A rental firm hires out unmanned cargo aircraft to mountain huts, islands and building sites without a runway. It needs an electric drone that rises and lands vertically but travels on a fixed wing. Customers' crews load it, push it about on rough pads and land it hard. Two people must take it apart without tools for the trailer. Batteries are changed on the pad.

One failed drive or battery must still leave a controlled landing, and if all control is lost the aircraft must come down slowly. It is a middle-priced product: price matters, but days out of service cost more.

The maker is a small aircraft workshop in sheet metal and wood. It has no room or equipment for laying up fibre laminates.

| Need | Target or limit |
|---|---|
| Yearly volume | 200 |
| Payload | 50 kg |
| Hold | at least 240 litres; takes 300 mm cubes |
| Mass | 105 kg empty with batteries; 155 kg at take-off |
| Cruise | 1.1 h, drawing 5.5 kW |
| Battery voltage | 104 V, for the firm's chargers |
| Span when rigged | 8 m at most (hangar door) |
| Trailer bed | 4.0 × 1.6 m for each large piece |
| Cases for wing pieces | 2.4 m long inside |
| Flight load | 2 g with full payload |
| Landing load | 3 g on the wheels |
| Weather | IP55, −20 to +45 °C |

# The design

**Why it carries two sets of propellers**

Hover sets the layout. At 155 kg on four disc areas of 1.55 m diameter (7.55 m²), the ideal power is 1520 × √(1520 / (2 × 1.225 × 7.55)) = 13.8 kW, or about 20 kW from the battery at 70%. A plain multicopter would need that for 1.1 h: 22 kWh, over 100 kg of packs at 208 Wh/kg. So the wing must carry the cruise. Tilting rotors would save the cruise motors, but each tilt joint would carry hover thrust and be one more thing for a hire crew to damage. I keep fixed lift rotors, stopped in cruise, and three pushers.

Four single rotors can't lose one and stay level. I put eight in coaxial pairs at the ends of two booms under the wing. In each boom the rotor axes are 1800 mm apart, which leaves 250 mm between the discs. The wing pushers stand far enough out to clear the rear discs by about 110 mm in plan.

Span is worth having. At 37 m/s and the mass I end up with, induced drag is about 26 N on 7 m and 51 N on 5 m. Seven metres passes the hangar door.

**Building without laminates**

Skins are pressed 5052 sheet, 0.38 to 0.61 mm thick, bonded over laser-cut plywood ribs and frames. Spruce stringers stiffen the wing skins. Plywood needs no tooling at 200 aircraft a year, and its tenons set the ribs' places. Metal goes where load concentrates: 7075 main spars, and 7075 ribs at the booms and wing joints. The lift propellers are routed from laminated maple. The pusher blades, 1,200 a year, are moulded in glass-filled nylon. Boom covers are formed polycarbonate; their M3 screws sit in 5.5 mm holes, because a cover shrinks about 1.6 mm more than the aluminium tube over 963 mm in 40 K.

The price is mass. The aircraft weighs 121 kg empty, so 171 kg at take-off. I size everything below at 171 kg.

**The wing and its joints**

At 2 g each panel outboard of the joint lifts about 1.23 kN, centred 1.14 m out: 1.4 kN m. The spar there is 56.8 mm high, with caps of 25 × 4.5 mm whose centres are 52.3 mm apart. That makes 27 kN on 112 mm², or 240 MPa against about 500 for 7075.

A bolted root flange would need spanners. Instead the spar's tongue slides 345 mm into a box spar across the fuselage. One pin screws up into it by hand from below, where it can be seen, and a second, plain pin takes torsion. The first needs a locking patch, which isn't in the model yet. A wing in one piece would be about 3.2 m long with its tongue, too long for the case, so it parts again beside the pusher. The inner piece is 1.89 m and the outer about 1.5 m, held by a thumb screw. Each boom hangs on two pins with knurled nuts. Power and signals join through blind-mate plugs, so no connector is left to remember.

**Lift drives**

Hover at 171 kg takes about 23 kW, or 2.5 kW at each shaft. At a slow 1600 rpm that is 15 N m, against a motor rated at 16 and 25 at peak. If one rotor fails, its partner and the diagonal corner can carry 1.33 normal shares each and the other two corners 2.67. The lone rotor and each rotor at those two corners then need 20 N m, above the rating but below the peak, so it is an emergency descent only.

The motors drive directly; a reducer would add wear. A rigid two-blade rotor also bends its shaft, by an estimated 55 N m in transition. The 17 mm waist with its 10 mm bore has a section modulus of 425 mm³, so 130 MPa before notch effects. I use aged 17-4PH, with a 3 mm radius into the flange. Fatigue at the 0.3 mm fillet by the upper bearing has still to be worked out. Two 6003 bearings, 32 mm between centres, see 1.7 kN each from that couple. That means roughly 500 h at such a load, so they are a service item. A magnet and encoder let the controller park the blades along the boom.

In cruise each pusher needs at most 3.7 N m at 4000 rpm, against 5 rated. The elevator is the heaviest surface: 0.543 × 0.1² × 840 Pa × 0.5 = 2.3 N m, against a 4 N m servo.

**Cargo, batteries and balance**

A side door would cut the shell beside the wing roots, so cargo goes in under a hinged nose hood. The landing gear's cross beam lies level with the cargo rails, and its frames leave a lane 390 mm wide. Four bought 104 V packs stand two on each side of the hold. There they put the loaded centre of mass within an estimated 10 mm of the lift rotors' middle. One padded bar and a knurled nut hold each pair; the hood needs a square key.

Each side's packs feed a common bus through a 400 A contactor. With one side lost, 23 kW at 104 V is 111 A from each remaining pack, behind 200 A fuses. Four lift feeds, each behind a 150 A fuse, serve two rotors of one boom apiece. With that fuse alone, a short circuit in one lift controller would also stop a second rotor on its boom, and the two left would carry double, about 30 N m each against 25 at peak. So each lift controller is bought with its own 80 A fuse inside. At 20 N m it draws about 43 A, and fuses of one kind melt at an energy that goes roughly with the square of their rating: (80 / 150)² = 0.28 of what the shared one takes. Power cables run ahead of the main spar in the wing, signals behind it. A stop button on the nose drops both contactors, and a bought parachute rated for 185 kg is slung from the centre spar.

**On the ground**

The main legs are 7075 leaf springs, 9.53 mm thick. With 50 kg at the very front of the hold, a wheel carries about 520 N. At 3 g, 1.56 kN acts 335 mm outside the beam on 1150 mm³: 455 MPa against about 500. No wheel swivels, so turning the aircraft scrubs the tyres. The forks are therefore 50.8 × 5 mm 6061, bent soft and then aged.

**Putting it together**

The spar, its frames and the battery shelves are bonded as a box and lowered into the belly. The nose and tail are built aside and joined on, then the roof closes. Servos go in before the wing skins, under taped hatches that peel off for replacement. Motors unbolt from the booms with their saddles.

**Check against the brief**

- Mass: missed, 121 kg and 171 kg. This is the cost of metal and wood. Would the firm accept that, or 34 kg of payload at 155 kg?
- Payload: missed with a compact load. With 50 kg in one 300 mm cube at the front of the hold, the front rotors carry 57% of the weight and need about 17 N m each, against 16 rated, and 23 of the peak 25 if one fails. They need stronger motors, or a forward limit that the firm accepts; then a hover test.
- Hold: met, about 270 litres against 240, after battery bays and parachute. 300 mm cubes pass the lane.
- Cruise: missed with any reserve; the draw is to be tested, and doubtful. The packs hold 6.64 kWh; 1.1 h at 5.5 kW leaves 0.59 kWh, about 90 s of hover and no reserve. It also needs a lift-to-drag ratio near 17. The flight computer therefore sets aside 150 s of hover, 0.96 kWh: 90 s to rise and land, and 60 s in reserve. It refuses any route that needs more than the other 5.68 kWh, which is 1.03 h at 5.5 kW. The full 1.1 h needs denser packs, as heavier ones would overload the lift motors, and they must still give 111 A each with one side lost.
- Voltage: met, 104 V.
- Span: met, 7.0 of 8 m.
- Trailer: met, on 4.0 × 1.6 m. A boom with parked blades is 3.35 m long; the fuselage with tail is about 3.1 × 1.4 m.
- Wing cases: met, 1.89 of 2.4 m, or 2.14 m with the pusher's blades along the wing.
- Taking apart without tools: met by the joints, all turned by hand; whether two people can lift each piece is to be tried. The upper blades must be turned across before a boom is lowered.
- Battery change on the pad: met, by hand and the hood's key, but only with the front of the hold empty.
- 2 g in flight: the spar has margin; skins and bonded joints are to be tested. I expect the first skin panel to buckle near 2.4 g.
- 3 g landing: to be tested. Landing level, the legs' 455 MPa leaves under a tenth, without their screw holes: that section must be worked out, and widened if it yields. If one wheel takes both wheels' load, its stress doubles to 910 MPa and the leg bends. Light-aircraft rules don't ask that of one wheel, and a stiffer leg would pass the blow on to the frames, so I let it bend: four screws change it. The firm has yet to be asked about that stop. A drop test must prove the joints, and that the leg gives way before they do.
- Single failures: to be tested for a dead motor or battery, and for a short circuit in a lift controller, whose own fuse must blow before the shared one. A short in the leads ahead of that fuse would still stop two rotors; then only the parachute is left. Each lift rotor needs its own fused feed from the bus bars.
- Parachute: to be tested, and the height it needs to open worked out.
- IP55: missed for the aircraft as a whole. It holds only for the sealed bought units; fuselage and pods are vented, and the bus bars stand under a guard with open gaps. They need a sealed box, whose cable entries and cooling have to be worked out. Varnish alone would be thin cover for the open lift motors, so their windings are potted. The pusher motors' aren't yet, and must be. Box and motors must be proven in dust and jet tests.
- Temperature: to be tested; the packs are heated. Hover power rises from 23 to about 24 kW at +45 °C, and more on a mountain: the firm must name its highest pad.
- Volume: the processes suit 200 a year. Price: not costed.

Two more weak spots are mine. Pitch stability is thin when loaded, an estimated 8% of the chord, so the payload's centre may lie no further aft than the middle of the hold. Crews load it, so the flight computer compares front and rear torque in hover and lands if the load lies too far aft; the limit is to be set in a hover test. And the loaded tail wheel bears 765 N, which makes turning on the pad heavy work. For crews who push the aircraft about that is a miss: the wheel must swivel, and its pivot and trail have to be worked out for a 3 g landing.

**Open points**

None of these changes is in the model that follows.
- Before release: the bus bars' sealed box, denser packs, the tail wheel, the firm's answers, a costing, and every other change, sum and test named above.

design.py (build123d, millimetres) builds the pieces and their assembly, and ends with product, the parts list, where each made piece names the folder of its shop programs. Part 1 of 6:

FILE: design.py
"""Electric VTOL fixed-wing cargo drone: eight lift rotors on two booms, three pushers, a twin-fin tail. The nose points to -y, the left wing to +x."""
import math
from bisect import bisect
from functools import cache
from itertools import accumulate

from build123d import *


SIDES = (1, -1)  # left, right; or upper, lower
BOND, SEAM = 0.12, 0.09  # an adhesive line; half of that between two half shells
DRAFT = math.tan(math.radians(1.5))  # of mouldings

# ---------------------------------------------------------------- fuselage lines
SHELL = 0.46
WING_Z, TAIL_Z = 703, 420  # chord planes
NOSE_Y, RADOME_Y, HOOD_Y, HOLD_END_Y, TAIL_END_Y = -1195, -1070, -520, 620, 1625  # the nose, the seams and the tail's end
BELLY_SEAM_Y = -26  # the belly is drawn in two parts, which meet on the rear spar frame
RADOME_SECTION, BELLY_SECTION = 8, 24  # the lofts' sections that lie on seams
JOINT_X = 675  # where the wings plug into the stubs
# control rows of the inner mould line: y, half width, crown, chine, keel, sharpness of the shoulder, lean of the cheek
HULL = [(NOSE_Y, 0, 455, 455, 455, 3, 0.3),
        (NOSE_Y, 100, 490, 455, 385, 4, 0.4),
        (-1135, 255, 555, 468, 270, 6, 0.5),
        (-970, 355, 635, 515, 200, 8, 0.5),
        (-760, 410, 698, 580, 180, 8, 0.42),
        (-540, 428, 738, 655, 168, 7, 0.32),
        (-380, 432, 757, WING_Z, 160, 5, 0.2),
        (-270, 430, 764, WING_Z, 155, 4, 0.15),
        (-50, 422, 768, WING_Z, 146, 3.5, 0.12),
        (170, 400, 760, WING_Z, 142, 3, 0.12),
        (300, 375, 746, WING_Z, 140, 3, 0.12),
        (520, 338, 712, 600, 138, 3, 0.15),
        (760, 316, 660, 450, 145, 3.2, 0.2),
        (940, 298, 612, TAIL_Z, 185, 3.2, 0.22),
        (1120, 245, 552, TAIL_Z, 255, 3, 0.22),
        (1300, 180, 492, TAIL_Z, 330, 2.6, 0.2),
        (1430, 100, 468, TAIL_Z, 368, 2.2, 0.1),
        (1510, 50, 466, TAIL_Z, 374, 2, 0),
        (TAIL_END_Y, 44, 464, TAIL_Z, 376, 2, 0)]
STUB_TIP, STUB_ROOT = (690, 200), (420, 250)  # the stub's loft closes past the joint, and fades into the roof: x, length
FAN = [(HOOD_Y, 0), (-440, 0), (-260, -125), (BELLY_SEAM_Y - 80, -125), (BELLY_SEAM_Y, 0), (BELLY_SEAM_Y + 80, 125), (190, 125), (500, 0), (HOLD_END_Y, 0)]  # y, sweep at the joint of the centre shell's sections

# ---------------------------------------------------------------- wing lines (x runs outward from the joint, along the dihedral)
SKIN = 0.38
INNER_SKIN, OUTER_SKIN = {1: 0.61, -1: 0.46}, {1: 0.46, -1: SKIN}  # of the wing's panels, on top and underneath
DIHEDRAL = 4
WING_START, SPLIT_X, WING_END = 4, 1544, 2700
WING_ROOT, WING_TIP = (0, -250, 194, 46, 24), (WING_END, 0, 167, 11, 7)  # x, leading edge, trailing edge, height above and below the chord
FOIL_STEPS = 120
FOIL_FULLNESS = (0.96, 0.48, 0.42, -0.08)  # a laminar section, thickest at 37% of the chord

# ---------------------------------------------------------------- tail lines
FIN_X = 660
TAIL_ROOT, TAIL_TIP = (178, 845, 1548, 24), (FIN_X, 1514, 1858, 15)  # x, leading edge, trailing edge, half thickness
# z above the tailplane, leading edge, trailing edge, half thickness
FIN = [(-205, 1610, 1740, 0.01), (-202, 1592, 1754, 4), (-195, 1580, 1760, 7), (-180, 1572, 1770, 9), (-18, 1510, 1860, 14), (18, 1510, 1860, 14), (50, 1555, 1868, 14),
       (412, 1722, 1936, 11), (426, 1735, 1938, 9), (434, 1755, 1936, 5), (437, 1785, 1925, 0.01)]

# ---------------------------------------------------------------- boom lines (y runs from the boom's middle to a pod's end)
BOOM_X, BOOM_Y, BOOM_Z, BOOM_PITCH = 1230, -35, 668, 2.5
ROTOR_Y = 900
COVER, POD_DRAFT = 1, 0.06
# control rows: y, half width, top, bottom, fullness
POD = [(SEAM, 39, 44, -50, 3), (150, 39, 44, -50, 3), (330, 39, 46, -48, 3), (460, 42, 54, -44, 3), (590, 72, 84, -64, 3), (730, 86, 104, -104, 3.2), (890, 109, 108, -112, 3.4),
       (1000, 98, 104, -108, 3.2), (1068, 54, 80, -84, 2.6), (1088, 18, 34, -38, 2.2), (1088, 0, 0, 0, 2.2)]
BOOM_TUBE, BOOM_WALL, BOOM_END = (50.8, 63.5), 1.6, 945
FORMER_Y, COVER_NOSE_Y, COVER_NUT = (115, 540), 1078, (5.5, 8)  # each cover is screwed to both formers and to the keel
SLEEVE_D, SLEEVE_WALL, SLEEVE_HOLE = 9.525, 1.5, 9.6  # bolts through hollow sections clamp on sleeves
INLET_Y, INLET = 615, (58, 85)
SCOOP_Y, MOTOR_WELL = 1066, 184
BOOM_PIN_Y, BOOM_PIN_Z, LUG_REACH, PIN_D = 75, -14, 95, 10
BOOM_PLUG_Y, BOOM_PLUG_Z, BOOM_PEG = -58, 52, (15, 15)  # the last clocks the plug on the tube
LEAD_HOLE_Y, LEAD_HOLE_Z = 620, 12
LIFT_ESC_Y, LIFT_ESC, LIFT_ESC_EAR = 765, (30, 130, 58), 74

# ---------------------------------------------------------------- lift drive (z runs from the saddle's face toward the rotor)
SADDLE_Z, SADDLE_WEB, SADDLE_CHEEK, SADDLE_LENGTH = 69, 5, 3, 84
SADDLE_BOLT_Y, SADDLE_BOLT_Z = 28, 18
MOTOR_SCREWS = [(x * 17, y * 24) for x in SIDES for y in SIDES]
SHAFT_D, BEARING_D, BEARING_W, BEARING_RACE = 17, 35, 10, 22.8  # bearing 6003
BEARING_Z, SHAFT_SEAT, CARRIER_SEAT = (2, 34), SHAFT_D + 0.01, BEARING_D - 0.02  # the seats are m5 and N7
CARRIER_D, CARRIER_FLANGE, CARRIER_TOP = 42, 12, 49
STATOR_D, STATOR_BORE, STATOR_Z, STATOR_H, STATOR_SPOKE, AIR_GAP, SLOTS, POLES = 161, 133, 20, 18, 5, 0.7, 36, 42
RING_D, RING_Z, RING_H = 172, 19, 20
BELL_D, BELL_Z, BELL_TOP = 176, 58, 62
HUB_SCREWS = [(x * 15, y * 15) for x in SIDES for y in SIDES]
HUB_T, HUB_FLAT = 21, 70  # the propeller between its two flats, which run out within this radius
SHAFT_END, BELL_PILOT, HUB_PILOT = -4.5, SHAFT_D - 0.04, SHAFT_D - 0.2  # the last leaves the wood room to swell
ENCODER_BOARD, ENCODER_SCREW_Y, BOARD_T, SPACER = (22, 76), 33, 1.6, 4
# control rows: radius, chord, angle, thickness, rise of the cone
LIFT_BLADE = [(0, 80, 0, 42, 0), (8, 80, 0, 42, 0), (30, 78, 0, 42, 0), (52, 56, 0, 20, -2), (85, 54, 2, 19, -2),
              (160, 82, 17, 16, 1), (250, 98, 15, 12.5, 3), (430, 82, 8.5, 9, 7), (620, 60, 5, 6.2, 11.5), (745, 46, 3.5, 4.4, 14.3), (775, 24, 3.5, 3, 15)]
LIFT_SECTION, PROP_SECTION = (0.86, 0.55, 130), (0.95, 0.3, 39)  # fullness at mid-chord, its rise toward the nose, and the length over which the root becomes an aerofoil

# ---------------------------------------------------------------- cruise drive (z runs aft from the firewall)
NACELLE_X, NACELLE_DROP, NACELLE_WALL, NACELLE_SEAM = 1490, 30, 1.8, -5
NACELLE = [(-158, 0), (-158, 20), (-128, 42), (-70, 48.1), (NACELLE_SEAM, 49.4)]  # control rows: y, radius
NACELLE_END = (195, 45.7)
FIREWALL_D, FIREWALL_T, FIREWALL_SCREW_ANGLE = 87.7, 6.35, 35
WING_FIREWALL_Y, TAIL_FIREWALL_Y = NACELLE_END[0] - 4, TAIL_END_Y - 2
NACELLE_VENT_Y = (40, 65)  # cooling air for the controller
CRUISE_SCREWS = [(x * 14, y * 19) for x in SIDES for y in SIDES]
CRUISE_ESC_EAR = 36
CRUISE_BASE, CRUISE_TOP, CRUISE_D = 8, 40, 88
PROP_SCREWS = [(x * 22, y * 10) for x in SIDES for y in SIDES]
PROP_BASE, PROP_BOSS, PROP_BOLT, PROP_BUSH = 7.5, 11.6, 26, 10
GATE_ROOM, ROOT_WALL = 0.6, 3.6  # behind a blade's root, for the vestige of its gate; the root's web and ribs
PROP_PILOT = (12, 3)  # the motor's shaft, on which the hub is centred
PROP_ROOT = (PROP_BOSS + GATE_ROOM, 46, 28, 6)  # a blade's root: from, to, width, thickness
PROP_BLADE = [(46, 26, 0, 5.6, 0), (54, 26, 4, 5.6, 0), (85, 48, 42, 5.4, 0), (130, 62, 33, 4.8, 0), (200, 52, 23, 3.8, 0), (280, 32, 17, 2.6, 0), (305, 12, 16, 1.8, 0)]
SPINNER_H = 56

# ---------------------------------------------------------------- winglet
WINGLET_BEND, WINGLET_RADIUS = 66, 80
WINGLET_EDGE = 0.25  # blunts its trailing edge
WINGLET = [(0, -1, 168, 12, 8), (92, 42, 176, 9, 7), (282, 140, 197, 4, 3)]  # length along it, leading edge, trailing edge, height above and below the chord
LENS_X, LENS_Y, LENS_Z, LAMP_AT, LAMP_BOARD = (6, 97), 76, (-7.2, 100), 28, (26, 9)

# ---------------------------------------------------------------- wing structure
SPAR_Y, SPAR_W, SPAR_Z, SPAR_H = -45, 25, (10.5, 5.3), (56.8, 25)
CENTRE_BOX, CENTRE_WALL, TONGUE, WING_PIN_X = (31.75, 63.5), 3.175, 345, 513
SOCKET, SOCKET_WALL, SOCKET_LENGTH, SOCKET_Z = (15.875, 31.75), 1.6, 200, 6
SOCKET_Y = SPAR_Y + (SPAR_W + SOCKET[0]) / 2 + 0.1
OUTER_SPAR_END, OUTER_SPAR_KNEE, OUTER_SPAR_TIP, TIP_SPAR_SHARE, TIP_TONGUE = 2200, 18.5, 9.5, 0.25, (-4.5, 12.5)
RIB_T, PLATE_T, THIN_PLATE, RIB_TENON, SPAR_POST = 4, 4.76, 3.04, 6, 8
INNER_RIBS, SOCKET_RIBS, OUTER_RIBS = (185, 355, 680, 850, 1015, 1177), (1352, 1540), (1548, 1787, 1950, 2180, 2400, 2610)
STRINGER_W, STRINGER = 4, {"Top stringer": (660, 10), "Bottom stringer": (495, 10), "Outer stringer": (625, 8)}  # length, depth
# piece, skin, the x where a row starts, and each stringer's y at its two ends
STRINGER_ROWS = [("Top stringer", 1, 20, [(-182, -148), (-139, -118), (-101, -91), (-64, -64), (-26, -26), (8, 8), (42, 42), (78, 78)]),
                 ("Top stringer", 1, 680.5, [(-133, -94), (-102, -78), (-64, -64), (-26, -26), (8, 18), (54, 60)]),
                 ("Bottom stringer", -1, 20, [(-174, -156), (-112, -100), (-64, -64), (-26, -26), (22, 22), (76, 76)]),
                 ("Outer stringer", 1, 1551.5, [(-13, 17), (22, 46), (60, 72)])]
ROOT_RIB_X, PIN_RIB_X, STUB_RIB_X, STUB_RIB_T = 686, 750, 669.5, 9
BOOM_RIB_X = (BOOM_TUBE[0] + PLATE_T) / 2 + 0.2
POWER_PLUG_Y, SIGNAL_PLUG_Y, PLUG_Z, PLUG, POWER_PLUG = -125, 12, 10, (34, 46, 26), (34, 64, 26)
SMALL_PLUG_Y, SMALL_PLUG = 4, (20, 24, 12)
ROOT_PIN, SPLIT_PIN, TORSION_D = (100, 7), (75, 5), 9.525  # y and z of the pins that take torsion at the wing's joints
LOOM_Y, LIGHTENING_Y, WAY_DROP, BUSH_SIZES = -6, 50, 4, (8, 10, 12, 18, 22, 30)

# ---------------------------------------------------------------- control surfaces (x runs along the hinge, y aft); the sections are of one chord
AILERON, ELEVATOR, RUDDER = (62, 10), (100, 10), (62, 7)  # chord behind the hinge, nose radius
INNER_AILERON, OUTER_AILERON, ELEVATOR_SPAN, RUDDER_SPAN = (617, 1383), (1580, 2500), (184, 641), (58, 404)
SURFACE_WALL, ROD_D, NOTCH, NOTCH_END, LUG_T, LUG_SPREAD = 0.9, 3, 6.35, 6, 6, 0.38
NOTCH_PLAY = 1  # the middle lug locates a surface, which may grow with heat at the others
REAR_SPAR_Y, REAR_SPAR_T = -13.5, 3
ARM, ARM_T, LINK = 30, 5, 75
HORN_HOLE = (-4, -20)
SERVO_BAY, SERVO_HATCH, HATCH_Y = (68, 64), (80, 94), (-13, -6)  # the last: the fairing from the servo's shaft, and the hatch from the fairing
SERVO_CASE, SERVO_SEAT, SERVO_SCREW_Y = (5.5, 41.5, -30, 10, 20), 15, (-34, 14)  # from and to along the shaft, from and to across it, thickness
SERVO_FRAME_X, SERVO_FRAME_T, SERVO_TENON = SERVO_CASE[1] + 8, 10, (-35, -15)  # the frame's edge on its rib, and its tenon there

# ---------------------------------------------------------------- tail structure
TAIL_RIBS, TAIL_WEB, FIN_WEB, FIN_PIN_Y = (172, 575, 636), 0.35, 0.24, (1560, 1640)
TAIL_FRAME_Y = TAIL_ROOT[1] + TAIL_WEB * (TAIL_ROOT[2] - TAIL_ROOT[1])
TAIL_LOOM_Y, TAIL_LOOM_AT = 1230, 235

# ---------------------------------------------------------------- fuselage structure and equipment
FRAME_T, SEAM_FRAME_T, FLOOR_T = 6, 4, 4
SEAM_FRAME_Y = [seam + side * SEAM_FRAME_T / 2 for seam in (HOOD_Y, HOLD_END_Y) for side in (-1, 1)]
SPAR_FRAME_Y = tuple(SPAR_Y + side * (CENTRE_BOX[0] + FRAME_T) / 2 for side in (-1, 1))
FLOOR_Z, FLOOR_W = 232, 400
HOLD = [(215, FLOOR_Z), (322, 380), (342, 668)]  # half of the hold's section; 1130 long, less the battery bays, it takes 270 litres
KEEL_X, KEEL, KEEL_WALL, KEEL_END, TUBE_WALL = 110, 25.4, 1.6, 852, 1.2
RAIL, RAIL_SCREW_Y = (25.4, 12.7, 1.6), (-430, 50, 530)
LONGERON_X, LONGERON_Z, LONGERON_D = 362, 600, 15.875
PANEL_Y, PANEL_TOP, BOW_Y = -960, 516, -978
LANE_X, SILL_Z, FRAME_ARM_X, ARM_TENON = 195, 249, 306, (320, 342)  # the gear frames leave a lane to the hold, whose sill is level with the cargo rails
TIE_START, TIE_X, TIE_Z, TIE_TENONS = -820, (282, FRAME_ARM_X), (316, 470), ((294, 326), (342, 376))  # the nose's lower and upper ties: inner edge, underside, tenon
BAY_Y, BAY_X, BAY_TENONS = (HOOD_Y + SEAM_FRAME_T + 0.1, SPAR_FRAME_Y[0] - FRAME_T / 2 - 0.1), (225, 270), ((288, 318), (338, 370))  # the battery bays' ends; inner edge and tenons of deck and cradle
DECK_Z, CRADLE_Z = BAY_Z = tuple(z - FRAME_T for z in TIE_Z)  # their tenons lie against those of the ties
PACK, PACK_FOOT, PACK_X, PACK_Y, PACK_PITCH = (100, 170, 266), (60, 130, 5), 280, -310, 184  # the packs' place balances the aircraft on its wing and between its lift rotors
BATTERY_BAR, BATTERY_POST, CLAMP_X = 120, 330, PACK_X + 25  # the bar bears outboard of the packs' middle, so they can't tip into the hold
DECK_FRAME_Y, DECK_FRAME_TENON = PACK_Y + 14, 24
CONTACTOR_AT, PRECHARGE_AT, CONVERTER_AT, FUSE_AT, BUSBAR_AT, BOARD_AT = (160, 310), (160, 360), (258, 400), (140, 260), (0, 340), (110, 472)  # x, z on the equipment panel
PANEL_WAYS, LOOM_WINDOW_Z = [(132, 404), (205, 462)], 250
BUSBAR, BUSBAR_SCREW, BUSBAR_BASE, BASE_SCREW = (232, 18), 108, (236, 104, 10), 104
TERMINAL_PITCH, TERMINAL_ROWS, TERMINAL_NUT, FUSE_BLADE = 22, (-40, 11, 41), (10, 8), 1  # the rows: plus bar, fused outlets at a MEGA fuse's 51 centres, minus bar
GUARD, GUARD_Z, GUARD_GAP, GUARD_FLANGE, GUARD_RADIUS = (400, 146, 66), 350, 11, 20, 3
SAFETY_BOARD, SAFETY_HOLES = (120, 70), (112, 62)
BOARD_OUTLETS = ("inner aileron", "outer aileron", "elevator", "rudder", "computer", "sensors")
BOARD_PLUGS = {"converter": (-52, -3.6), **{name: (16 * k - 40, -25) for k, name in enumerate(BOARD_OUTLETS)}, "stop": (-42, 27), "precharge": (-24, 27), "contactor": (0, 27), "control": (36, 27)}
LATCH_Z, LATCH_CAM, LATCH_LENGTH, LATCH_BACK, LATCH_SCREWS = 485, 30, 50, PANEL_Y - FRAME_T / 2 - BOW_Y, [(23, 12), (23, -12)]
UNIT_SCREW = 26  # half the spacing of the two screws of each electrical unit
BRIDLE_X, BRIDLE, BRIDLE_SLOT = 135, (25, 1.6), (28, 4.5)
CHUTE, CHUTE_BOLT_X, COMPUTER, COMPUTER_BOLT_X = (390, 150, 125), 210, (150, 95, 52), 88
RADAR_Y, RADAR_Z, RADAR = RADOME_Y + FRAME_T / 2, 372, (150, 44, 72)
PANE_W, PANE_H, PANE_LEAN, PANE_T = 156, (-30, 32), 21, 1.2  # half a wavelength thick
RADAR_WINDOW = [(RADAR_Z + z * 17, x * 70) for z, x in ((-1, -1), (1, -1), (1, 1), (-1, 1))]
LOOM_HOLES = [(290, 688), (40, 192), (365, 630), (368, 560)]  # x, z of the ways for the wings' power, the signals, the tail's power and the packs' leads
PACK_PAD = (3, 2)  # the foam on the packs, free and squeezed

# ---------------------------------------------------------------- landing gear
GEAR_Y, TRACK, WHEEL_D, TAIL_WHEEL_Y, TAIL_WHEEL_D = -764, 1074, 150, 815, 100
FORK_GAP, TAIL_FORK_GAP, FORK_ROOM, FORK_SCREW_Y, AXLE_D = 44.8, 34.8, 6, 12, 10
CLINCH_HOLE, TAIL_PLATE_T, TAIL_PLATE_SCREW_Y = 8.7, 7.94, 25
FORK_T, FORK_W, FORK_RADIUS, FORK_TOE = 5, 50.8, 6, 13
SPAT, SPAT_DROP, SPAT_RIM, SPAT_W, SPAT_WALL = (96, 118), 22, -14, 80, 2  # half axes of its side, whose middle lies under the axle
LEG_T, LEG_SLOPE, LEG_RADIUS, LEG_TAPER = 9.53, 12, 60, 20
LEG_X, LEG_W = (60, 250, 490, 562), (76, 50)  # root, bends and tip; width at root and tip
LEG_SCREWS = [(x, y * 22) for x in (80, 185) for y in SIDES]
LEG_TIP_Z = WHEEL_D + FORK_ROOM + FORK_T + SPAT_WALL
LEG_ROOT_Z = LEG_TIP_Z + (LEG_X[2] - LEG_X[1]) * math.tan(math.radians(LEG_SLOPE))
GEAR_BEAM, GEAR_BEAM_WALL = (404, 76.2, 25.4), 3.175

# ---------------------------------------------------------------- fittings on the skin
LID, LID_Y, LID_GAP = (410, 320), -65, 0.6
AERIAL_FAIRING = (242, 258, -274, 45, 27, 22)  # x at the nose and at the tail, y from and to, half width, height
JOINT_FAIRING = (25, 25, -222, 135, 25, 14)  # from its inner rim
PIN_FAIRING = (NACELLE_X, NACELLE_X, -12, 91, 8, 9)
LEAD_FAIRING = (0, 0, ROTOR_Y - MOTOR_WELL / 2, 725, 20, 7)
SKIN_SCREW_Y = 27  # over each boom
BLISTER_DRAFT = 0.035
BEACON_Y, VANE_Y, CHIN_Y = -297, -905, -1030
PITOT_Y, PITOT_Z = -1040, 395
STOP_Y, STOP_Z = -1150, 410  # the stop button is reached from ahead, between the front rotors' discs
CAMERA_Y, CAMERA_Z = -1055, 545
SIDE_INLET, WINDOW_RADIUS = [(-420, 570), (-420, 580), (-285, 602), (-285, 548)], 4  # y, z
TAIL_VENT, TAIL_AERIAL = (36, 1385), (143, 1135)
DRAIN_Y, LID_LEDGE = 450, (6, 9)  # the belly's lowest point; the ledge under the lid and under the roof

# ---------------------------------------------------------------- the hood's hidden hinges and seals
HINGE_Y, HINGE_Z, HOOD_OPENS, HOOD_GAP, HOOD_WAY = HOOD_Y + 42, 718, 75, 0.6, (30, 715)  # the last: x, z of the way for the hood's leads
ROOF_BEAM_X, HINGE_BARREL, HINGE_LEAF, HINGE_SCREWS = 229, 18, 5, (22, 44)
NECK_R, NECK_W, NECK_NOTCH_Z = 66, 16, 688
NECK_X = ROOF_BEAM_X - FRAME_T / 2 - 2 * HINGE_LEAF - 0.5 - PLATE_T / 2
NECK_STOP = (HINGE_Y - HOOD_Y - SEAM_FRAME_T, HINGE_Z - NECK_NOTCH_Z)  # the frame's edge that the open gooseneck meets, ahead of and under the pivot
NECK_SPOKE = HOOD_OPENS + math.degrees(math.atan2(*NECK_STOP[::-1]) + math.asin(NECK_W / 2 / math.hypot(*NECK_STOP)))
FRAME_SEAL, RIM_SEAL = (3, 2), (20, 1.5)  # foam, free and squeezed; a rubber lip


def between(table, at):
    """The row of a table at a value of its first column."""
    k = min(max(bisect(table, at, key=lambda row: row[0]), 1), len(table) - 1)
    a, b = table[k - 1], table[k]
    return tuple(u + (v - u) * (at - a[0]) / (b[0] - a[0]) for u, v in zip(a, b))


def faired(rows, times=7):
    """Close rows on the cubic curve that the control rows span."""
    for _ in range(times):
        middles = [tuple((u + v) / 2 for u, v in zip(a, b)) for a, b in zip(rows, rows[1:])]
        eased = [tuple((u + 2 * v + w) / 4 for u, v, w in zip(*three)) for three in zip(middles, rows[1:], middles[1:])]
        rows = [rows[0], *(row for pair in zip(middles, eased) for row in pair), middles[-1], rows[-1]]
    return rows


def crossing(inside, near, far):
    """Where inside() ends, between near and far."""
    for _ in range(20):
        middle = (near + far) / 2
        near, far = (middle, far) if inside(middle) else (near, middle)
    return near


def steps(first, last, count):
    return [first + (last - first) * k / count for k in range(count + 1)]


HULL_LINES, FAN_LINES, POD_LINES, NACELLE_LINES = faired(HULL), faired(FAN), faired(POD), faired(NACELLE)


def fullness(along):
    """An aerofoil's height over that of an ellipse; along is -1 at the leading edge and 1 at the trailing edge."""
    along = min(max(along, -1), 1)
    return FOIL_FULLNESS[0] - sum(c * along ** (k + 1) for k, c in enumerate(FOIL_FULLNESS[1:]))


def foil_height(y, lead, trail, high):
    along = (2 * y - lead - trail) / (trail - lead)
    return high * fullness(along) * math.sqrt(max(1 - along ** 2, 0)) + math.copysign(SEAM, high)


def foil(x, lead, trail, high, count=FOIL_STEPS):
    """One side of an aerofoil across x."""
    return [Vector(x, y := lead + (trail - lead) * (1 - math.cos(t)) / 2, foil_height(y, lead, trail, high)) for t in steps(0, math.pi, count)]


def wing_row(x):
    return between([WING_ROOT, WING_TIP], x)


def chine(y):
    return between(HULL_LINES, y)[3]


def hull_column(x, y, side):
    """Says for a height above (side 1) or below the chine whether it lies inside the fuselage or its blended wing stubs."""
    _, wide, crown, mid, keel, sharp, lean = between(HULL_LINES, y)
    _, lead, trail, over, under = wing_row(abs(x) - JOINT_X)
    square = min(sharp - 2, 1)
    deep, sharp, lean, arch = (crown - mid, sharp, lean, 0.3 * square) if side > 0 else (mid - keel, 2 + 2 * square, 0.27 * square, 0.1 * square)
    across, along = abs(x) / wide, (2 * y - lead - trail) / (trail - lead)
    stub = along ** 2 + (max(abs(x) - STUB_TIP[0], 0) / STUB_TIP[1]) ** 3 + (max(STUB_ROOT[0] - abs(x), 0) / STUB_ROOT[1]) ** 3
    thick, spread = (over if side > 0 else under) * fullness(along), 1.25 + 0.55 * math.tanh(along)
    thick *= 1 + (0.8 if side > 0 else 2.5) * (max(600 - abs(x), 0) / 200) ** 2 * (side < 0 or max(min(along, 1), 0) ** 2)

    def inside(high):
        high = max(high - SEAM, 0)
        up = high / deep
        body = ((across * (1 + lean * (math.hypot(up, 0.15) - 0.15))) ** sharp + (up * (1 + arch * across ** 2)) ** sharp) ** (1 / sharp)
        wing = math.sqrt(stub + (high / thick) ** 2)
        return max(1 - (body - 1) / 0.42, 0) ** 3 + max(1 - (wing - 1) / spread, 0) ** 3 > 1
    return inside


def hull_z(x, y, side):
    """The height of the fuselage's inner mould line, on top (side 1) or underneath."""
    return chine(y) + side * crossing(hull_column(x, y, side), 0, 700)


def hull_x(y, z):
    """The half width of the fuselage's inner mould line."""
    side = 1 if z > chine(y) else -1
    return crossing(lambda x: hull_column(x, y, side)(abs(z - chine(y))), 0, sum(STUB_TIP))


def hull_track(y):
    """A section's line in plan, which fans out over the stubs, and where it meets the chine."""
    sweep = between(FAN_LINES, y)[1] if HOOD_Y < y < HOLD_END_Y else 0
    track = lambda x: y + sweep * (x / JOINT_X) ** 2
    return track, crossing(lambda x: hull_column(x, track(x), 1)(0), 0, sum(STUB_TIP))


def hull_arc(y, side, count):
    """A section from chine to chine; the points near the rim stretch out over the stubs."""
    track, rim = hull_track(y)
    fine = [(t, x := rim * math.sin(t), hull_z(x, track(x), side)) for t in steps(0, math.pi / 2, 120)]
    run = [0, *accumulate(math.hypot(b[1] - a[1], b[2] - a[2], 60 * (b[0] - a[0])) for a, b in zip(fine, fine[1:]))]
    turns = [(s, p[0]) for s, p in zip(run, fine)]
    row = between(HULL_LINES, y)
    body = row[1] + abs(row[3] - row[3 - side])
    girth = lambda u: body * u + (run[-1] - body) * (max(u - 0.55, 0) / 0.45) ** 1.6
    xs = [rim * math.sin(between(turns, girth(u + 0.12 * math.sin(math.pi * u)))[1]) for u in steps(0, 1, count)[:-1]]
    half = [*(Vector(x, track(x), hull_z(x, track(x), side)) for x in xs), Vector(rim, track(rim), chine(track(rim)) + side * SEAM)]
    return [Vector(-p.X, p.Y, p.Z) for p in half[:0:-1]] + half


@cache
def hull_net(part, side):
    """The inner mould line of the "nose", "centre" or "tail" shell."""
    if part == "nose":
        seam = math.sqrt((RADOME_Y - NOSE_Y) / (HOOD_Y - NOSE_Y))
        ys = [NOSE_Y + (HOOD_Y - NOSE_Y) * t * t for t in steps(0, seam, RADOME_SECTION)[1:] + steps(seam, 1, 12)[1:]]
    elif part == "tail":
        ys = steps(HOLD_END_Y, TAIL_END_Y, 28)
    else:
        fine = [(y, rim, track(rim)) for y in steps(HOOD_Y, HOLD_END_Y, 570) for track, rim in [hull_track(y)]]
        run = [0, *accumulate(math.dist(a, b) for a, b in zip(fine, fine[1:]))]
        seam = between([(p[0], s) for s, p in zip(run, fine)], BELLY_SEAM_Y)[1]
        ys = [between([(s, p[0]) for s, p in zip(run, fine)], s)[1] for s in steps(0, seam, BELLY_SECTION) + steps(seam, run[-1], 32)[1:]]
    tip = [[Vector(-math.cos(t), NOSE_Y, HULL[0][3] + side * (SEAM + 0.002 * math.sin(t))) for t in steps(0, math.pi, 40)]] if part == "nose" else []
    return tip + [hull_arc(y, side, 33 - 5 * side if part == "centre" else 20) for y in ys]


def grown(net, by, up, flat_ends=(0, -1)):
    """A net of sections moved outward. Rims stay on the parting; the listed end sections stay in their planes, the others are tips."""
    up, out = Vector(up), []
    for i, arc in enumerate(net):
        before, after, row = net[max(i - 1, 0)], net[min(i + 1, len(net) - 1)], []
        for j, point in enumerate(arc):
            rim = j in (0, len(arc) - 1)
            along = up * (-1 if j else 1) if rim else arc[j + 1] - arc[j - 1]
            onward = (after[j] - before[j]).normalized()
            normal = along.cross(onward).normalized()
            if rim and abs(onward.Y) > 1e-6:
                normal += up * (normal.Y * onward.dot(up) / onward.Y)
            row.append((point, normal, onward))
        out.append(row)
    middle = out[len(out) // 2]
    by *= math.copysign(1, middle[len(middle) // 2][1].dot(up))
    moved = [[p + n * by for p, n, _ in row] for row in out]
    for i in (0, -1):
        face = (net[i][-1] - net[i][0]).cross(up).normalized()
        if i in flat_ends:
            moved[i] = [p + (n - w * (n.dot(face) / w.dot(face))) * by for p, n, w in out[i]]
        else:
            tipward = math.copysign(1, sum(n.dot(face) for _, n, _ in out[i]))
            moved[i] = [p + (n + up * (out[i][0][1] - n).dot(up) + face * (tipward - n.dot(face))) * by for p, n, _ in out[i]]
    return moved


def curve(points):
    return Edge.make_spline(points, parameters=list(range(len(points))))


def spans(points):
    """A section as one curve; a close-set aerofoil as a chain of parabolas."""
    return [curve(points[k:k + 3]) for k in range(0, len(points) - 1, 2)] if len(points) > FOIL_STEPS else [curve(points)]


def strakes(wires, ruled):
    """The faces of a loft, five sections at a time, which keeps a long surface fair."""
    return [face for k in range(0, len(wires) - 1, 4) for face in Shell.make_loft(wires[k:k + 5], ruled).faces()]


def lofted(net, up=(0, 0, 1), skirt=0, ruled=False, floor=None):
    """The solid under a net of sections, closed at the parting, a skirt's depth past it, or on a floor of height floor(x, y)."""
    wires, drop = [], Vector(up) * -skirt
    for arc in net:
        corners = [arc[-1], arc[-1] + drop, arc[0] + drop, arc[0]] if skirt else [arc[-1], arc[0]]
        under = [curve([Vector(p.X, p.Y, floor(p.X, p.Y)) for p in arc[::-1]])] if floor else [Edge.make_line(a, b) for a, b in zip(corners, corners[1:])]
        wires.append(Wire([*spans(arc), *under]))
    return Solid(Shell([*strakes(wires, ruled), Face(wires[0]), Face(wires[-1])]))


def closed(upper, lower, ruled=True):
    """The solid between two nets that share their rims."""
    return Solid.make_loft([Wire([curve(a), curve([a[-1], *b[-2:0:-1], a[0]])]) for a, b in zip(upper, lower)], ruled)


def skin(net, wall, up, ruled=False, flat_ends=(0, -1)):
    """A skin of even thickness laid over a net."""
    outer = grown(net, wall, up, flat_ends)
    wires = [Wire([*spans(a), Edge.make_line(a[-1], b[-1]), *spans(b[::-1]), Edge.make_line(b[0], a[0])]) for a, b in zip(outer, net)]
    ends = [Face(wires[k]) if k in flat_ends else Face.make_surface_from_curves(curve(outer[k]), curve(net[k])) for k in (0, -1)]
    return Solid(Shell([*strakes(wires, ruled), *ends]))


def wing_net(first, last, side):
    return [foil(*row[:3], row[3] if side > 0 else -row[4]) for row in (wing_row(first), wing_row(last))]


def wing_z(x, y, side):
    """The height of the wing's inner mould line."""
    _, lead, trail, over, under = wing_row(x)
    return foil_height(y, lead, trail, over if side > 0 else -under)


def upright_z(x, y, side):
    """The height of the wing's inner mould line over the stub's chord plane, at an x of the aircraft. A square edge leaves a wedge for the adhesive, so its corner comes closer."""
    slope, span = math.radians(DIHEDRAL), x - JOINT_X
    return span * math.tan(slope) + wing_z(span / math.cos(slope) + wing_z(span, y, side) * math.tan(slope), y, side) / math.cos(slope) + side * BOND / 2


def tail_net(side=1):
    return [foil(way * x, lead, trail, side * high) for way, (x, lead, trail, high) in ((-1, TAIL_TIP), (-1, TAIL_ROOT), (1, TAIL_ROOT), (1, TAIL_TIP))]


def tail_z(x, y, side):
    return side * foil_height(y, *between([TAIL_ROOT, TAIL_TIP], max(abs(x), TAIL_ROOT[0]))[1:])


def fin_net(side):
    return [foil(x, lead, trail, side * high, 24) for x, lead, trail, high in FIN]


def fin_z(x, y, side):
    return side * foil_height(y, *between(FIN, x)[1:])


def pod_arc(row, side, inset=0):
    """Half of a pod's section, above or below the boom's middle plane."""
    y, wide, top, bottom, n = row
    rays = [(math.cos(t), math.sin(t)) for t in steps(0, math.pi, 20)]
    return [Vector((wide - inset) * c * (r := (abs(s) ** n + abs(c) ** n) ** (-1 / n)) * (1 - POD_DRAFT * s * r), y, ((top if side > 0 else bottom) - side * inset) * s * r + side * SEAM) for c, s in rays]


def pod_net(side):
    return [pod_arc(row, side) for row in POD_LINES[:-1:40] + [(POD[-1][0], 0.1, 0.001, -0.001, POD[-1][-1])]]


def blister_net(sizes, host, teardrop=True):
    """A slim fairing on a surface of height host(x, y)."""
    x0, x1, y0, y1, wide, high = sizes
    net = []
    for t in steps(0.003, math.pi - 0.003, 20):
        part = (1 - math.cos(t)) / 2
        x, y = x0 + (x1 - x0) * part, y0 + (y1 - y0) * part
        size = math.tanh(3 * math.sin(t)) * (1.1 - 0.7 * part if teardrop else 1)
        rise = high * size * min(10 * size, 1) ** 2
        net.append([Vector(u := x + wide * size * math.cos(a) * (1 - BLISTER_DRAFT * math.sin(a)), y, host(u, y) + rise * math.sin(a)) for a in steps(0, math.pi, 10)])
    return net


def roof_z(x, y):
    """The bed of a fairing on the fuselage's roof."""
    return hull_z(x, y, 1) + SHELL + BOND


def joint_bed_z(x, y):
    """The joint's fairing is bonded along its inner rim, and leans with half the dihedral."""
    return roof_z(JOINT_X - JOINT_FAIRING[4], y) - WING_Z


def pod_bed_z(x, y):
    _, wide, top, _, n = between(POD_LINES, y)
    return top * (1 - abs(x / wide / (1 - POD_DRAFT)) ** n) ** (1 / n) + SEAM + COVER + BOND


def pin_bed_z(x, y):
    return wing_z(x, y, 1) + INNER_SKIN[1] + BOND


def facing(origin, z, x=None):
    """A place whose z points that way."""
    z = Vector(z).normalized()
    x = Vector(x or ((0, 1, 0) if abs(z.X) > 0.9 else (1, 0, 0)))
    return Location(Plane(origin, x - z * x.dot(z), z))


def point(place, *at):
    return (place * Pos(*at)).position


def way(place, *along):
    return point(place, *along) - place.position


def mirrored(place):
    """The place on the right of the aircraft for what stands there on the left."""
    flip = lambda v: Vector(-v.X, v.Y, v.Z)
    return Location(Plane(flip(place.position), -flip(way(place, 1, 0, 0)), flip(way(place, 0, 0, 1))))


def on_roof(x, y, side=1):
    """A place on the outside of the fuselage's top or belly."""
    slope = Vector(hull_z(x - 2, y, side) - hull_z(x + 2, y, side), hull_z(x, y - 2, side) - hull_z(x, y + 2, side), 4)
    return facing((x, y, hull_z(x, y, side)), slope * side) * Pos(0, 0, SHELL + BOND)


def cover_seats(side):
    """The places on the inside of a boom's upper or lower cover where its screws are."""
    z = lambda y: between(POD_LINES, y)[2 if side > 0 else 3] + side * SEAM
    return [facing((0, y, z(y)), Vector(0, z(y - 1) - z(y + 1), 2) * side) for y in (*FORMER_Y, COVER_NOSE_Y)]


def firewall_seats(y, radius):
    """The places of the four screws round a firewall whose face is at y, on a shell of radius(y)."""
    y, slope = y - FIREWALL_T / 2, math.radians(FIREWALL_SCREW_ANGLE)
    rays = [Vector(x * math.cos(slope), 0, z * math.sin(slope)) for x in SIDES for z in SIDES]
    return [facing(Vector(0, y, 0) + ray * radius(y), ray) for ray in rays]


def on_flank(y, z):
    """A place on the outside of the fuselage's left side."""
    slope = Vector(4, hull_x(y - 2, z) - hull_x(y + 2, z), hull_x(y, z - 2) - hull_x(y, z + 2))
    return facing((hull_x(y, z), y, z), slope, slope.cross(Vector(0, -1, 0))) * Pos(0, 0, SHELL + BOND)


def hinge_line(rows, span, chord, z=0):
    """The middle of a control surface's hinge, a chord ahead of the trailing edge between two rows; its length and sweep."""
    sweep = math.atan2(rows[1][2] - rows[0][2], rows[1][0] - rows[0][0])
    x = sum(span) / 2
    return Pos(x, between(rows, x)[2] + SKIN - chord / math.cos(sweep), z) * Rot(0, 0, math.degrees(sweep)), (span[1] - span[0]) / math.cos(sweep), math.degrees(sweep)


WING = Pos(JOINT_X, 0, WING_Z) * Rot(0, -DIHEDRAL, 0)
TAIL = Pos(0, 0, TAIL_Z)
FIN_PLACE = Pos(FIN_X, 0, TAIL_Z) * Rot(0, -90, 0)
BOOM = Pos(BOOM_X, BOOM_Y, BOOM_Z) * Rot(BOOM_PITCH, 0, 0)
PANEL = facing((0, PANEL_Y + FRAME_T / 2, 0), (0, 1, 0), (-1, 0, 0))
HINGES = {"inner aileron": hinge_line([WING_ROOT, WING_TIP], INNER_AILERON, AILERON[0], 2.5), "outer aileron": hinge_line([WING_ROOT, WING_TIP], OUTER_AILERON, AILERON[0], 2),
          "elevator": hinge_line([TAIL_ROOT, TAIL_TIP], ELEVATOR_SPAN, ELEVATOR[0]), "rudder": hinge_line(FIN[6:8], RUDDER_SPAN, RUDDER[0])}
LINKAGE = {"inner aileron": Pos(230, 0, 0), "outer aileron": Pos(-200, 0, 0), "elevator": Pos(-70, 0, 0), "rudder": Pos(-85, 0, 0) * Rot(0, 180, 0)}  # each horn, from its hinge's middle


# ================================================================ features that many pieces share
ON = (Align.CENTER, Align.CENTER, Align.MIN)
ACROSS = Plane.XZ  # x and z, as seen from the nose
FAR, DRILL_POINT = 2000, 0.3


def drill(d, points, plane=Plane.XY, depth=None):
    """Holes square to a plane: through all, or so deep under it."""
    with BuildSketch(plane) as holes:
        with Locations(*points):
            Circle(d / 2)
    extrude(holes.sketch, amount=depth or FAR, dir=-plane.z_dir, both=not depth, mode=Mode.SUBTRACT)


def window(size, points, plane=Plane.XY, radius=0):
    """Rectangular openings through all."""
    with BuildSketch(plane) as openings:
        with Locations(*points):
            RectangleRounded(*size, radius) if radius else Rectangle(*size)
    extrude(openings.sketch, amount=FAR, both=True, mode=Mode.SUBTRACT)


def pierce(holes):
    """Holes square to a skin: a place on it and a diameter for each."""
    for place, d in holes:
        add(Solid.make_cylinder(d / 2, 14, Plane(place).offset(-9)), mode=Mode.SUBTRACT)


def block(x, y, z, mode=Mode.ADD):
    """A box from and to on each axis."""
    add(Solid.make_box(x[1] - x[0], y[1] - y[0], z[1] - z[0], Plane((x[0], y[0], z[0]))), mode=mode)


def disc(d, first, last, plane=Plane.XY, mode=Mode.ADD):
    add(Solid.make_cylinder(d / 2, last - first, plane.offset(first)), mode=mode)


def turn(profile):
    """Revolves a closed profile of (radius, z) about z."""
    with BuildSketch(Plane.XZ) as half:
        Polygon(*profile, align=None)
    revolve(half.sketch, Axis.Z)


def plate(plane, thickness, *runs):
    """A plate about a plane. Its outline is runs of points: a fair curve through each run of three or more, straight from one run to the next."""
    runs = [[plane.from_local_coords(p) for p in run] for run in runs]
    edges = []
    for run, following in zip(runs, runs[1:] + runs[:1]):
        if len(run) > 1:
            edges.append(Edge.make_spline(run) if len(run) > 2 else Edge.make_line(*run))
        if (run[-1] - following[0]).length > 1e-6:
            edges.append(Edge.make_line(run[-1], following[0]))
    extrude(Face(Wire(edges)).moved(Pos(plane.z_dir * -thickness / 2)), amount=thickness, dir=plane.z_dir)


def corners(*points):
    return [[p] for p in points]


def taper(width, z):
    """Drafts both sides, upward from a width at a height."""
    with BuildSketch(ACROSS) as wedge:
        Polygon(*[(side * (width / 2 - rise * DRAFT), z + rise) for side in SIDES for rise in (0, 200)[::side]], align=None)
    extrude(wedge.sketch, amount=FAR, both=True, mode=Mode.INTERSECT)


def box_tube(plane, size, wall, length):
    with BuildSketch(plane.offset(-length / 2)) as section:
        Rectangle(*size)
        Rectangle(size[0] - 2 * wall, size[1] - 2 * wall, mode=Mode.SUBTRACT)
    extrude(section.sketch, amount=length)


def both_sides(*points):
    return [(side * x, y) for x, y in points for side in SIDES]


def other_hand(piece):
    with BuildPart() as twin:
        add(piece.mirror(Plane.YZ))
    return twin.part


# ================================================================ fuselage shells
@cache
def hull_skin(part, side):
    return skin(hull_net(part, side), SHELL, (0, 0, side), flat_ends=(-1,) if part == "nose" else (0, -1))

def tailplane_slot(side):
    """Trims a tail shell from the side, where the tailplane with its adhesive line passes through."""
    edge = []
    for root, tip in zip(*grown(tail_net(side), SKIN + BOND, (0, 0, side))[2:]):
        out = crossing(lambda t: (p := root + (tip - root) * t).X < hull_x(p.Y, p.Z + TAIL_Z), 0, 1)
        edge.append(tuple(root + (tip - root) * out + Vector(0, 0, TAIL_Z))[1:])
    with BuildPart(mode=Mode.PRIVATE) as slot:
        plate(Plane.YZ, FAR, edge[:-2], *corners(*edge[-2:], (edge[-1][0], TAIL_Z - side * 9), (edge[0][0], TAIL_Z - side * 9)))
    add(slot.part, mode=Mode.SUBTRACT)


def lid_outline(gap=0):
    with BuildSketch() as outline:
        with Locations((0, LID_Y)):
            RectangleRounded(LID[0] + 2 * gap, LID[1] + 2 * gap, 20 + gap)
    return outline.sketch


CAMERA_X = round(hull_x(CAMERA_Y, CAMERA_Z)) + 30
HOOD_HOLES = [(on_roof(0, VANE_Y), 10.5), (on_flank(CAMERA_Y + 30, CAMERA_Z), 16)]
NOSE_HOLES = [(on_roof(0, NOSE_Y + 5, -1), 10.5), (mirrored(on_flank(STOP_Y, STOP_Z)), 16.5)]
LATCH_X = round(hull_x(BOW_Y, LATCH_Z)) - LATCH_LENGTH - 6
KEY_HOLES = [(facing((side * hull_x(BOW_Y, LATCH_Z), BOW_Y, LATCH_Z), (side, 0, 0)), 10) for side in SIDES]
CHIN_HOLES = [(on_flank(PITOT_Y, PITOT_Z), 10.5), (mirrored(on_flank(PITOT_Y, PITOT_Z)), 10.5), (on_roof(0, CHIN_Y, -1), 10.5)]
ROOF_HOLES = [(on_roof(x, y), 10.5) for x, y in [(0, BEACON_Y), *both_sides((AERIAL_FAIRING[0] + 3, AERIAL_FAIRING[2] + 60))]]
TAIL_HOLES = [(on_roof(x, y), 10.5) for x, y in both_sides(TAIL_AERIAL)]
STUB_HOLES = [(facing((x, y, hull_z(x, y, -1)), (0, 0, -1)), 16) for x, y in both_sides((WING_PIN_X, SPAR_Y))]
DRAIN_HOLES = [(on_roof(0, DRAIN_Y, -1), 8)]
TAIL_SEATS = [TAIL * seat for seat in firewall_seats(TAIL_FIREWALL_Y, lambda y: hull_x(y, TAIL_Z) + SHELL + SEAM)]
CONE_HOLES = {side: [(seat, 3.2) for seat in TAIL_SEATS if side * (seat.position.Z - TAIL_Z) > 0] for side in SIDES}
NACELLE_SEATS = firewall_seats(WING_FIREWALL_Y, lambda y: between([NACELLE[-1], NACELLE_END], y)[1] + 0.02)
NACELLE_HOLES = [(seat, 3.2) for seat in NACELLE_SEATS] + [(facing((0, y, -NACELLE[-1][1]), (0, 0, -1)), 14) for y in NACELLE_VENT_Y]
BOOM_HOLES = {side: [(seat, 5.5) for seat in cover_seats(side)] for side in SIDES}  # wide, as the covers grow with heat
BOOM_HOLES[-1] += [(facing((side * 40, BOOM_PIN_Y, BOOM_PIN_Z), (side, 0, 0)), 16) for side in SIDES]


def skin_window(plane, points):
    with BuildSketch(plane) as outline:
        Polygon(*points, align=None)
        fillet(outline.vertices(), WINDOW_RADIUS)
    extrude(outline.sketch, amount=FAR, both=True, mode=Mode.SUBTRACT)


def make_hood():
    with BuildPart() as hood:
        add(hull_skin("nose", 1))
        block((-FAR, FAR), (-FAR, HOOD_Y - HOOD_GAP), (0, FAR), Mode.INTERSECT)
        pierce(HOOD_HOLES)
    return hood.part


def make_nose_sensor_cover():
    with BuildPart() as cover:
        add(skin(hull_net("nose", -1)[:RADOME_SECTION + 1], SHELL, (0, 0, -1), flat_ends=(-1,)))
        skin_window(Plane.ZX, RADAR_WINDOW)
        pierce(NOSE_HOLES)
    return cover.part


def pane_z(x, y, deep=BOND + PANE_T):
    """The height of a face of the radar's pane, so deep under the nose cover."""
    foot, out = point(PANE_PLACE, x, y, 0), way(PANE_PLACE, 0, 0, 1)
    return crossing(lambda z: (p := foot + out * z).Y > NOSE_Y and hull_column(p.X, p.Y, -1)(chine(p.Y) - p.Z), -60, 0) - deep


PANE_PLACE = Pos(0, NOSE_Y, RADAR_Z) * Rot(90 + PANE_LEAN, 0, 0)
PANE_HOLES = [(PANE_PLACE.inverse() * NOSE_HOLES[0][0], 11)]


def make_radar_pane():
    """Closes the radar's window from inside."""
    sections = []
    for y in steps(*PANE_H, 12):
        front, back = ([Vector(x, y, pane_z(x, y, deep)) for x in steps(-PANE_W / 2, PANE_W / 2, 12)] for deep in (BOND, BOND + PANE_T))
        sections.append(Wire([curve(front), Edge.make_line(front[-1], back[-1]), curve(back[::-1]), Edge.make_line(back[0], front[0])]))
    with BuildPart() as pane:
        add(Solid.make_loft(sections))
        pierce(PANE_HOLES)
    return pane.part


def make_lower_nose_shell():
    with BuildPart() as shell:
        add(skin(hull_net("nose", -1)[RADOME_SECTION:], SHELL, (0, 0, -1)))
        window((78, LEG_W[0] + 10), both_sides((228, GEAR_Y)), radius=8)  # for the legs
        pierce(CHIN_HOLES + KEY_HOLES)
    return shell.part


def make_upper_centre_shell():
    with BuildPart() as shell:
        add(hull_skin("centre", 1))
        block((-JOINT_X, JOINT_X), (-FAR, FAR), (0, FAR), Mode.INTERSECT)
        extrude(lid_outline(LID_GAP), amount=FAR, mode=Mode.SUBTRACT)
        pierce(ROOF_HOLES)
    return shell.part


def make_parachute_lid():
    with BuildPart() as lid:
        add(hull_skin("centre", 1))
        extrude(lid_outline(), amount=FAR, mode=Mode.INTERSECT)
    return lid.part


def lid_ledge(first, last):
    """Lies under the rim of the roof's opening, from a spar frame on; the lid is sealed to it."""
    with BuildPart() as ledge:
        add(hull_skin("centre", 1).moved(Pos(0, 0, -SHELL - BOND)))
        extrude(lid_outline(LID_LEDGE[1]), amount=FAR, mode=Mode.INTERSECT)
        extrude(lid_outline(-LID_LEDGE[0]), amount=FAR, mode=Mode.SUBTRACT)
        block((-FAR, FAR), (first, last), (0, FAR), Mode.INTERSECT)
    return ledge.part


def make_front_lid_ledge():
    return lid_ledge(-FAR, SPAR_FRAME_Y[0] - FRAME_T / 2 - 0.5)


def make_rear_lid_ledge():
    return lid_ledge(SPAR_FRAME_Y[1] + FRAME_T / 2 + 0.5, FAR)


def make_rear_belly_shell():
    with BuildPart() as shell:
        add(skin(hull_net("centre", -1)[BELLY_SECTION:], SHELL, (0, 0, -1)))
        block((-JOINT_X, JOINT_X), (-FAR, FAR), (0, FAR), Mode.INTERSECT)
        pierce(DRAIN_HOLES)
    return shell.part


def make_front_belly_shell():
    with BuildPart() as shell:
        add(skin(hull_net("centre", -1)[:BELLY_SECTION + 1], SHELL, (0, 0, -1)))
        block((-JOINT_X, JOINT_X), (-FAR, FAR), (0, FAR), Mode.INTERSECT)
        skin_window(Plane.YZ, SIDE_INLET[::-1])
        pierce(STUB_HOLES)
    return shell.part


def make_upper_tail_shell():
    with BuildPart() as shell:
        add(hull_skin("tail", 1))
        tailplane_slot(1)
        window((38, 26), both_sides(TAIL_VENT), radius=12)
        pierce(TAIL_HOLES + CONE_HOLES[1])
    return shell.part


def make_lower_tail_shell():
    with BuildPart() as shell:
        add(hull_skin("tail", -1))
        tailplane_slot(-1)
        window((28, 47), [(0, TAIL_WHEEL_Y)], radius=9)
        pierce(CONE_HOLES[-1])
    return shell.part


DUCT_Y, DUCT_Z, DUCT_W = (SIDE_INLET[0][0] - 8, SIDE_INLET[2][0] + 12), (SIDE_INLET[0][1] + SIDE_INLET[1][1]) / 2, SIDE_INLET[2][1] - SIDE_INLET[3][1] + 6


def duct_bed(margin=24):
    """What lies inside the shell at a side inlet."""
    half = DUCT_W / 2 + margin
    return lofted([[Vector(hull_x(y, z) - BOND, y, z) for z in steps(DUCT_Z - half, DUCT_Z + half, 14)] for y in steps(DUCT_Y[0] - margin, DUCT_Y[1] + margin, 8)], (1, 0, 0), 70)


def duct_trough(wall=0):
    """Its floor falls away from the shell toward the rear."""
    flank, ends = hull_x(DUCT_Y[0], DUCT_Z), []
    for y, deep, lean in ((DUCT_Y[0] + wall, 8, -DRAFT), (DUCT_Y[1] + wall, 24, DRAFT)):
        ends.append(Wire.make_polygon([(flank - deep + wall + out, y + lean * out, DUCT_Z + side * (DUCT_W / 2 - wall + DRAFT * out)) for side in SIDES for out in (0, 60)[::side]]))
    return Solid.make_loft(ends, True)


@cache
def make_left_inlet_duct():
    """The ramp behind a side inlet; it opens aft into the fuselage."""
    with BuildPart() as duct:
        add(duct_trough())
        add(duct_trough(2), mode=Mode.SUBTRACT)
        add(duct_bed(), mode=Mode.INTERSECT)
    return duct.part


def make_right_inlet_duct():
    return other_hand(make_left_inlet_duct())


@cache
def make_left_aerial_fairing():
    with BuildPart() as fairing:
        add(skin(blister_net(AERIAL_FAIRING, roof_z), COVER, (0, 0, 1), flat_ends=()))
    return fairing.part


def make_right_aerial_fairing():
    return other_hand(make_left_aerial_fairing())


@cache
def make_left_joint_fairing():
    with BuildPart() as fairing:
        add(skin(blister_net(JOINT_FAIRING, joint_bed_z, False), SHELL, (0, 0, 1), flat_ends=()))
    return fairing.part


def make_right_joint_fairing():
    return other_hand(make_left_joint_fairing())


def make_camera_pod():
    cheek = [[Vector(hull_x(y, z), y, z) for z in steps(CAMERA_Z - 22, CAMERA_Z + 22, 22)] for y in steps(CAMERA_Y - 5, CAMERA_Y + 165, 24)]
    with BuildPart() as pod:
        with BuildSketch(ACROSS.offset(-CAMERA_Y)):
            with Locations((CAMERA_X - 20, CAMERA_Z)):
                RectangleRounded(84, 38, 10)
        extrude(amount=-150)
        add(lofted(grown(cheek, SHELL + BOND, (1, 0, 0)), (1, 0, 0), 200), mode=Mode.SUBTRACT)
        block((CAMERA_X - 48, FAR), (-FAR, CAMERA_Y + 70), (0, FAR), Mode.INTERSECT)  # lands on its sharp corners
        drill(22.2, [(CAMERA_X + 4, CAMERA_Z)], ACROSS.offset(-CAMERA_Y), 14)
        drill(8, [(CAMERA_X + 2, CAMERA_Z)], ACROSS)
    return pod.part


# ================================================================ fuselage structure
def frame_arc(y, thickness, side, gap=BOND):
    """A frame's edge from right to left, on the upper or the lower shell."""
    faces = (y - thickness / 2, y + thickness / 2)
    inside = lambda x, z: all(hull_column(x, v, 1 if z > chine(v) else -1)(abs(z - chine(v))) for v in faces)
    rim, level = crossing(lambda x: inside(x, chine(y)), 0, JOINT_X - 1), chine(y)
    edge = lambda t: (x := rim * math.sin(t), side * max(min(side * hull_z(x, v, side) for v in faces), side * level + 3))
    turns = steps(0, math.pi / 2, 80)
    fine = [edge(t) for t in turns]
    run = [0, *accumulate(math.dist(a, b) for a, b in zip(fine, fine[1:]))]
    half = [edge(between(list(zip(run, turns)), s)[1]) for s in steps(0, run[-1], 26)]
    half[-1] = (crossing(lambda x: inside(x, half[-1][1]), 0, rim), half[-1][1])
    arc = [Vector(-x, z) for x, z in half[:0:-1]] + [Vector(p) for p in half]
    ways = [(arc[min(k + 1, len(arc) - 1)] - arc[max(k - 1, 0)]).normalized() for k in range(len(arc))]
    return [(p.X + side * gap * w.Y, p.Y - side * gap * w.X) for p, w in zip(arc, ways)]


def part_arc(y, thickness, side, level):
    """The part of a frame's edge that lies beyond a level."""
    arc = [p for p in frame_arc(y, thickness, side) if side * (p[1] - level) > 4]
    x = min(hull_x(y + d * thickness / 2, level + side * BOND) for d in SIDES) - BOND
    return [(-x, level), *arc, (x, level)]


def limber_hole(y):
    """Lets water pass a frame on its way to the drain."""
    drill(12, [(0, hull_z(0, y, -1))], ACROSS)


def keel_windows():
    window((KEEL + 0.3, KEEL + 0.3), both_sides((KEEL_X, FLOOR_Z - KEEL / 2)), ACROSS)


def whole_frame(y, thickness, roof_gap=BOND):
    plate(ACROSS, thickness, frame_arc(y, thickness, 1, roof_gap), frame_arc(y, thickness, -1)[::-1])
    limber_hole(y)
    keel_windows()
    drill(16, both_sides(LOOM_HOLES[1]), ACROSS)


def hold_opening():
    with BuildSketch(ACROSS) as opening:
        Polygon(*HOLD, *[(-x, z) for x, z in HOLD[::-1]], align=None)
        fillet(opening.vertices().filter_by(lambda v: v.Y > FLOOR_Z + 1), 60)
    extrude(opening.sketch, amount=FAR, both=True, mode=Mode.SUBTRACT)
    drill(LONGERON_D + 0.25, both_sides((LONGERON_X, LONGERON_Z)), ACROSS)
    drill(14, both_sides(LOOM_HOLES[2]), ACROSS)


def mortises(tenons, levels):
    for (first, last), z in zip(tenons, levels):
        window((last - first + 0.2, FRAME_T + 0.2), both_sides(((first + last) / 2, z + FRAME_T / 2)), ACROSS)


def mouth_frame(y, roof_gap=BOND):
    with BuildPart() as frame:
        whole_frame(y, SEAM_FRAME_T, roof_gap)
        hold_opening()
        window((18, 60), both_sides((NECK_X, NECK_NOTCH_Z - 30)), ACROSS)
        drill(26, both_sides(LOOM_HOLES[0]), ACROSS)
        drill(20, [HOOD_WAY], ACROSS)
        drill(32, both_sides(LOOM_HOLES[3]), ACROSS)
        mortises(TIE_TENONS + BAY_TENONS, TIE_Z + BAY_Z)
    return frame.part


def make_hood_frame():
    return mouth_frame(SEAM_FRAME_Y[0], FRAME_SEAL[1])


def make_hold_frame():
    return mouth_frame(SEAM_FRAME_Y[1])


def spar_frame(y):
    with BuildPart() as frame:
        whole_frame(y, FRAME_T)
        hold_opening()
        drill(SLEEVE_HOLE + 0.2, both_sides(*((x, WING_Z + SPAR_Z[0]) for x in (CHUTE_BOLT_X, COMPUTER_BOLT_X))), ACROSS)
        window((110, 34), both_sides(*((x, WING_Z + SPAR_Z[0]) for x in (450, 585))), ACROSS, 16)
        drill(36, both_sides((165, 196)), ACROSS)
        window(BRIDLE_SLOT, both_sides(*((BRIDLE_X, WING_Z + SPAR_Z[0] + side * (CENTRE_BOX[1] + BRIDLE_SLOT[1]) / 2) for side in SIDES)), ACROSS)
    return frame.part


def make_front_spar_frame():
    with BuildPart() as frame:
        add(spar_frame(SPAR_FRAME_Y[0]))
        mortises(BAY_TENONS, BAY_Z)
    return frame.part


def make_rear_spar_frame():
    return spar_frame(SPAR_FRAME_Y[1])


def bulkhead(y):
    with BuildPart() as frame:
        whole_frame(y, SEAM_FRAME_T)
        window((235, 170), both_sides((132, 530)), ACROSS, 45)
        window((205, 134), both_sides((117, 353)), ACROSS, 45)
    return frame.part


def make_hold_bulkhead():
    return bulkhead(SEAM_FRAME_Y[2])


def make_tail_cone_frame():
    return bulkhead(SEAM_FRAME_Y[3])


def tail_frame(side):
    with BuildPart() as frame:
        plate(ACROSS, FRAME_T, part_arc(TAIL_FRAME_Y, FRAME_T, side, TAIL_Z + tail_z(0, TAIL_FRAME_Y + FRAME_T / 2, side) + side * (SKIN + BOND)))
        drill(56, [(x, TAIL_Z + side * 72) for x in (-85, 0, 85)], ACROSS)
        limber_hole(TAIL_FRAME_Y)
    return frame.part


def make_upper_tail_frame():
    return tail_frame(1)


def make_lower_tail_frame():
    return tail_frame(-1)
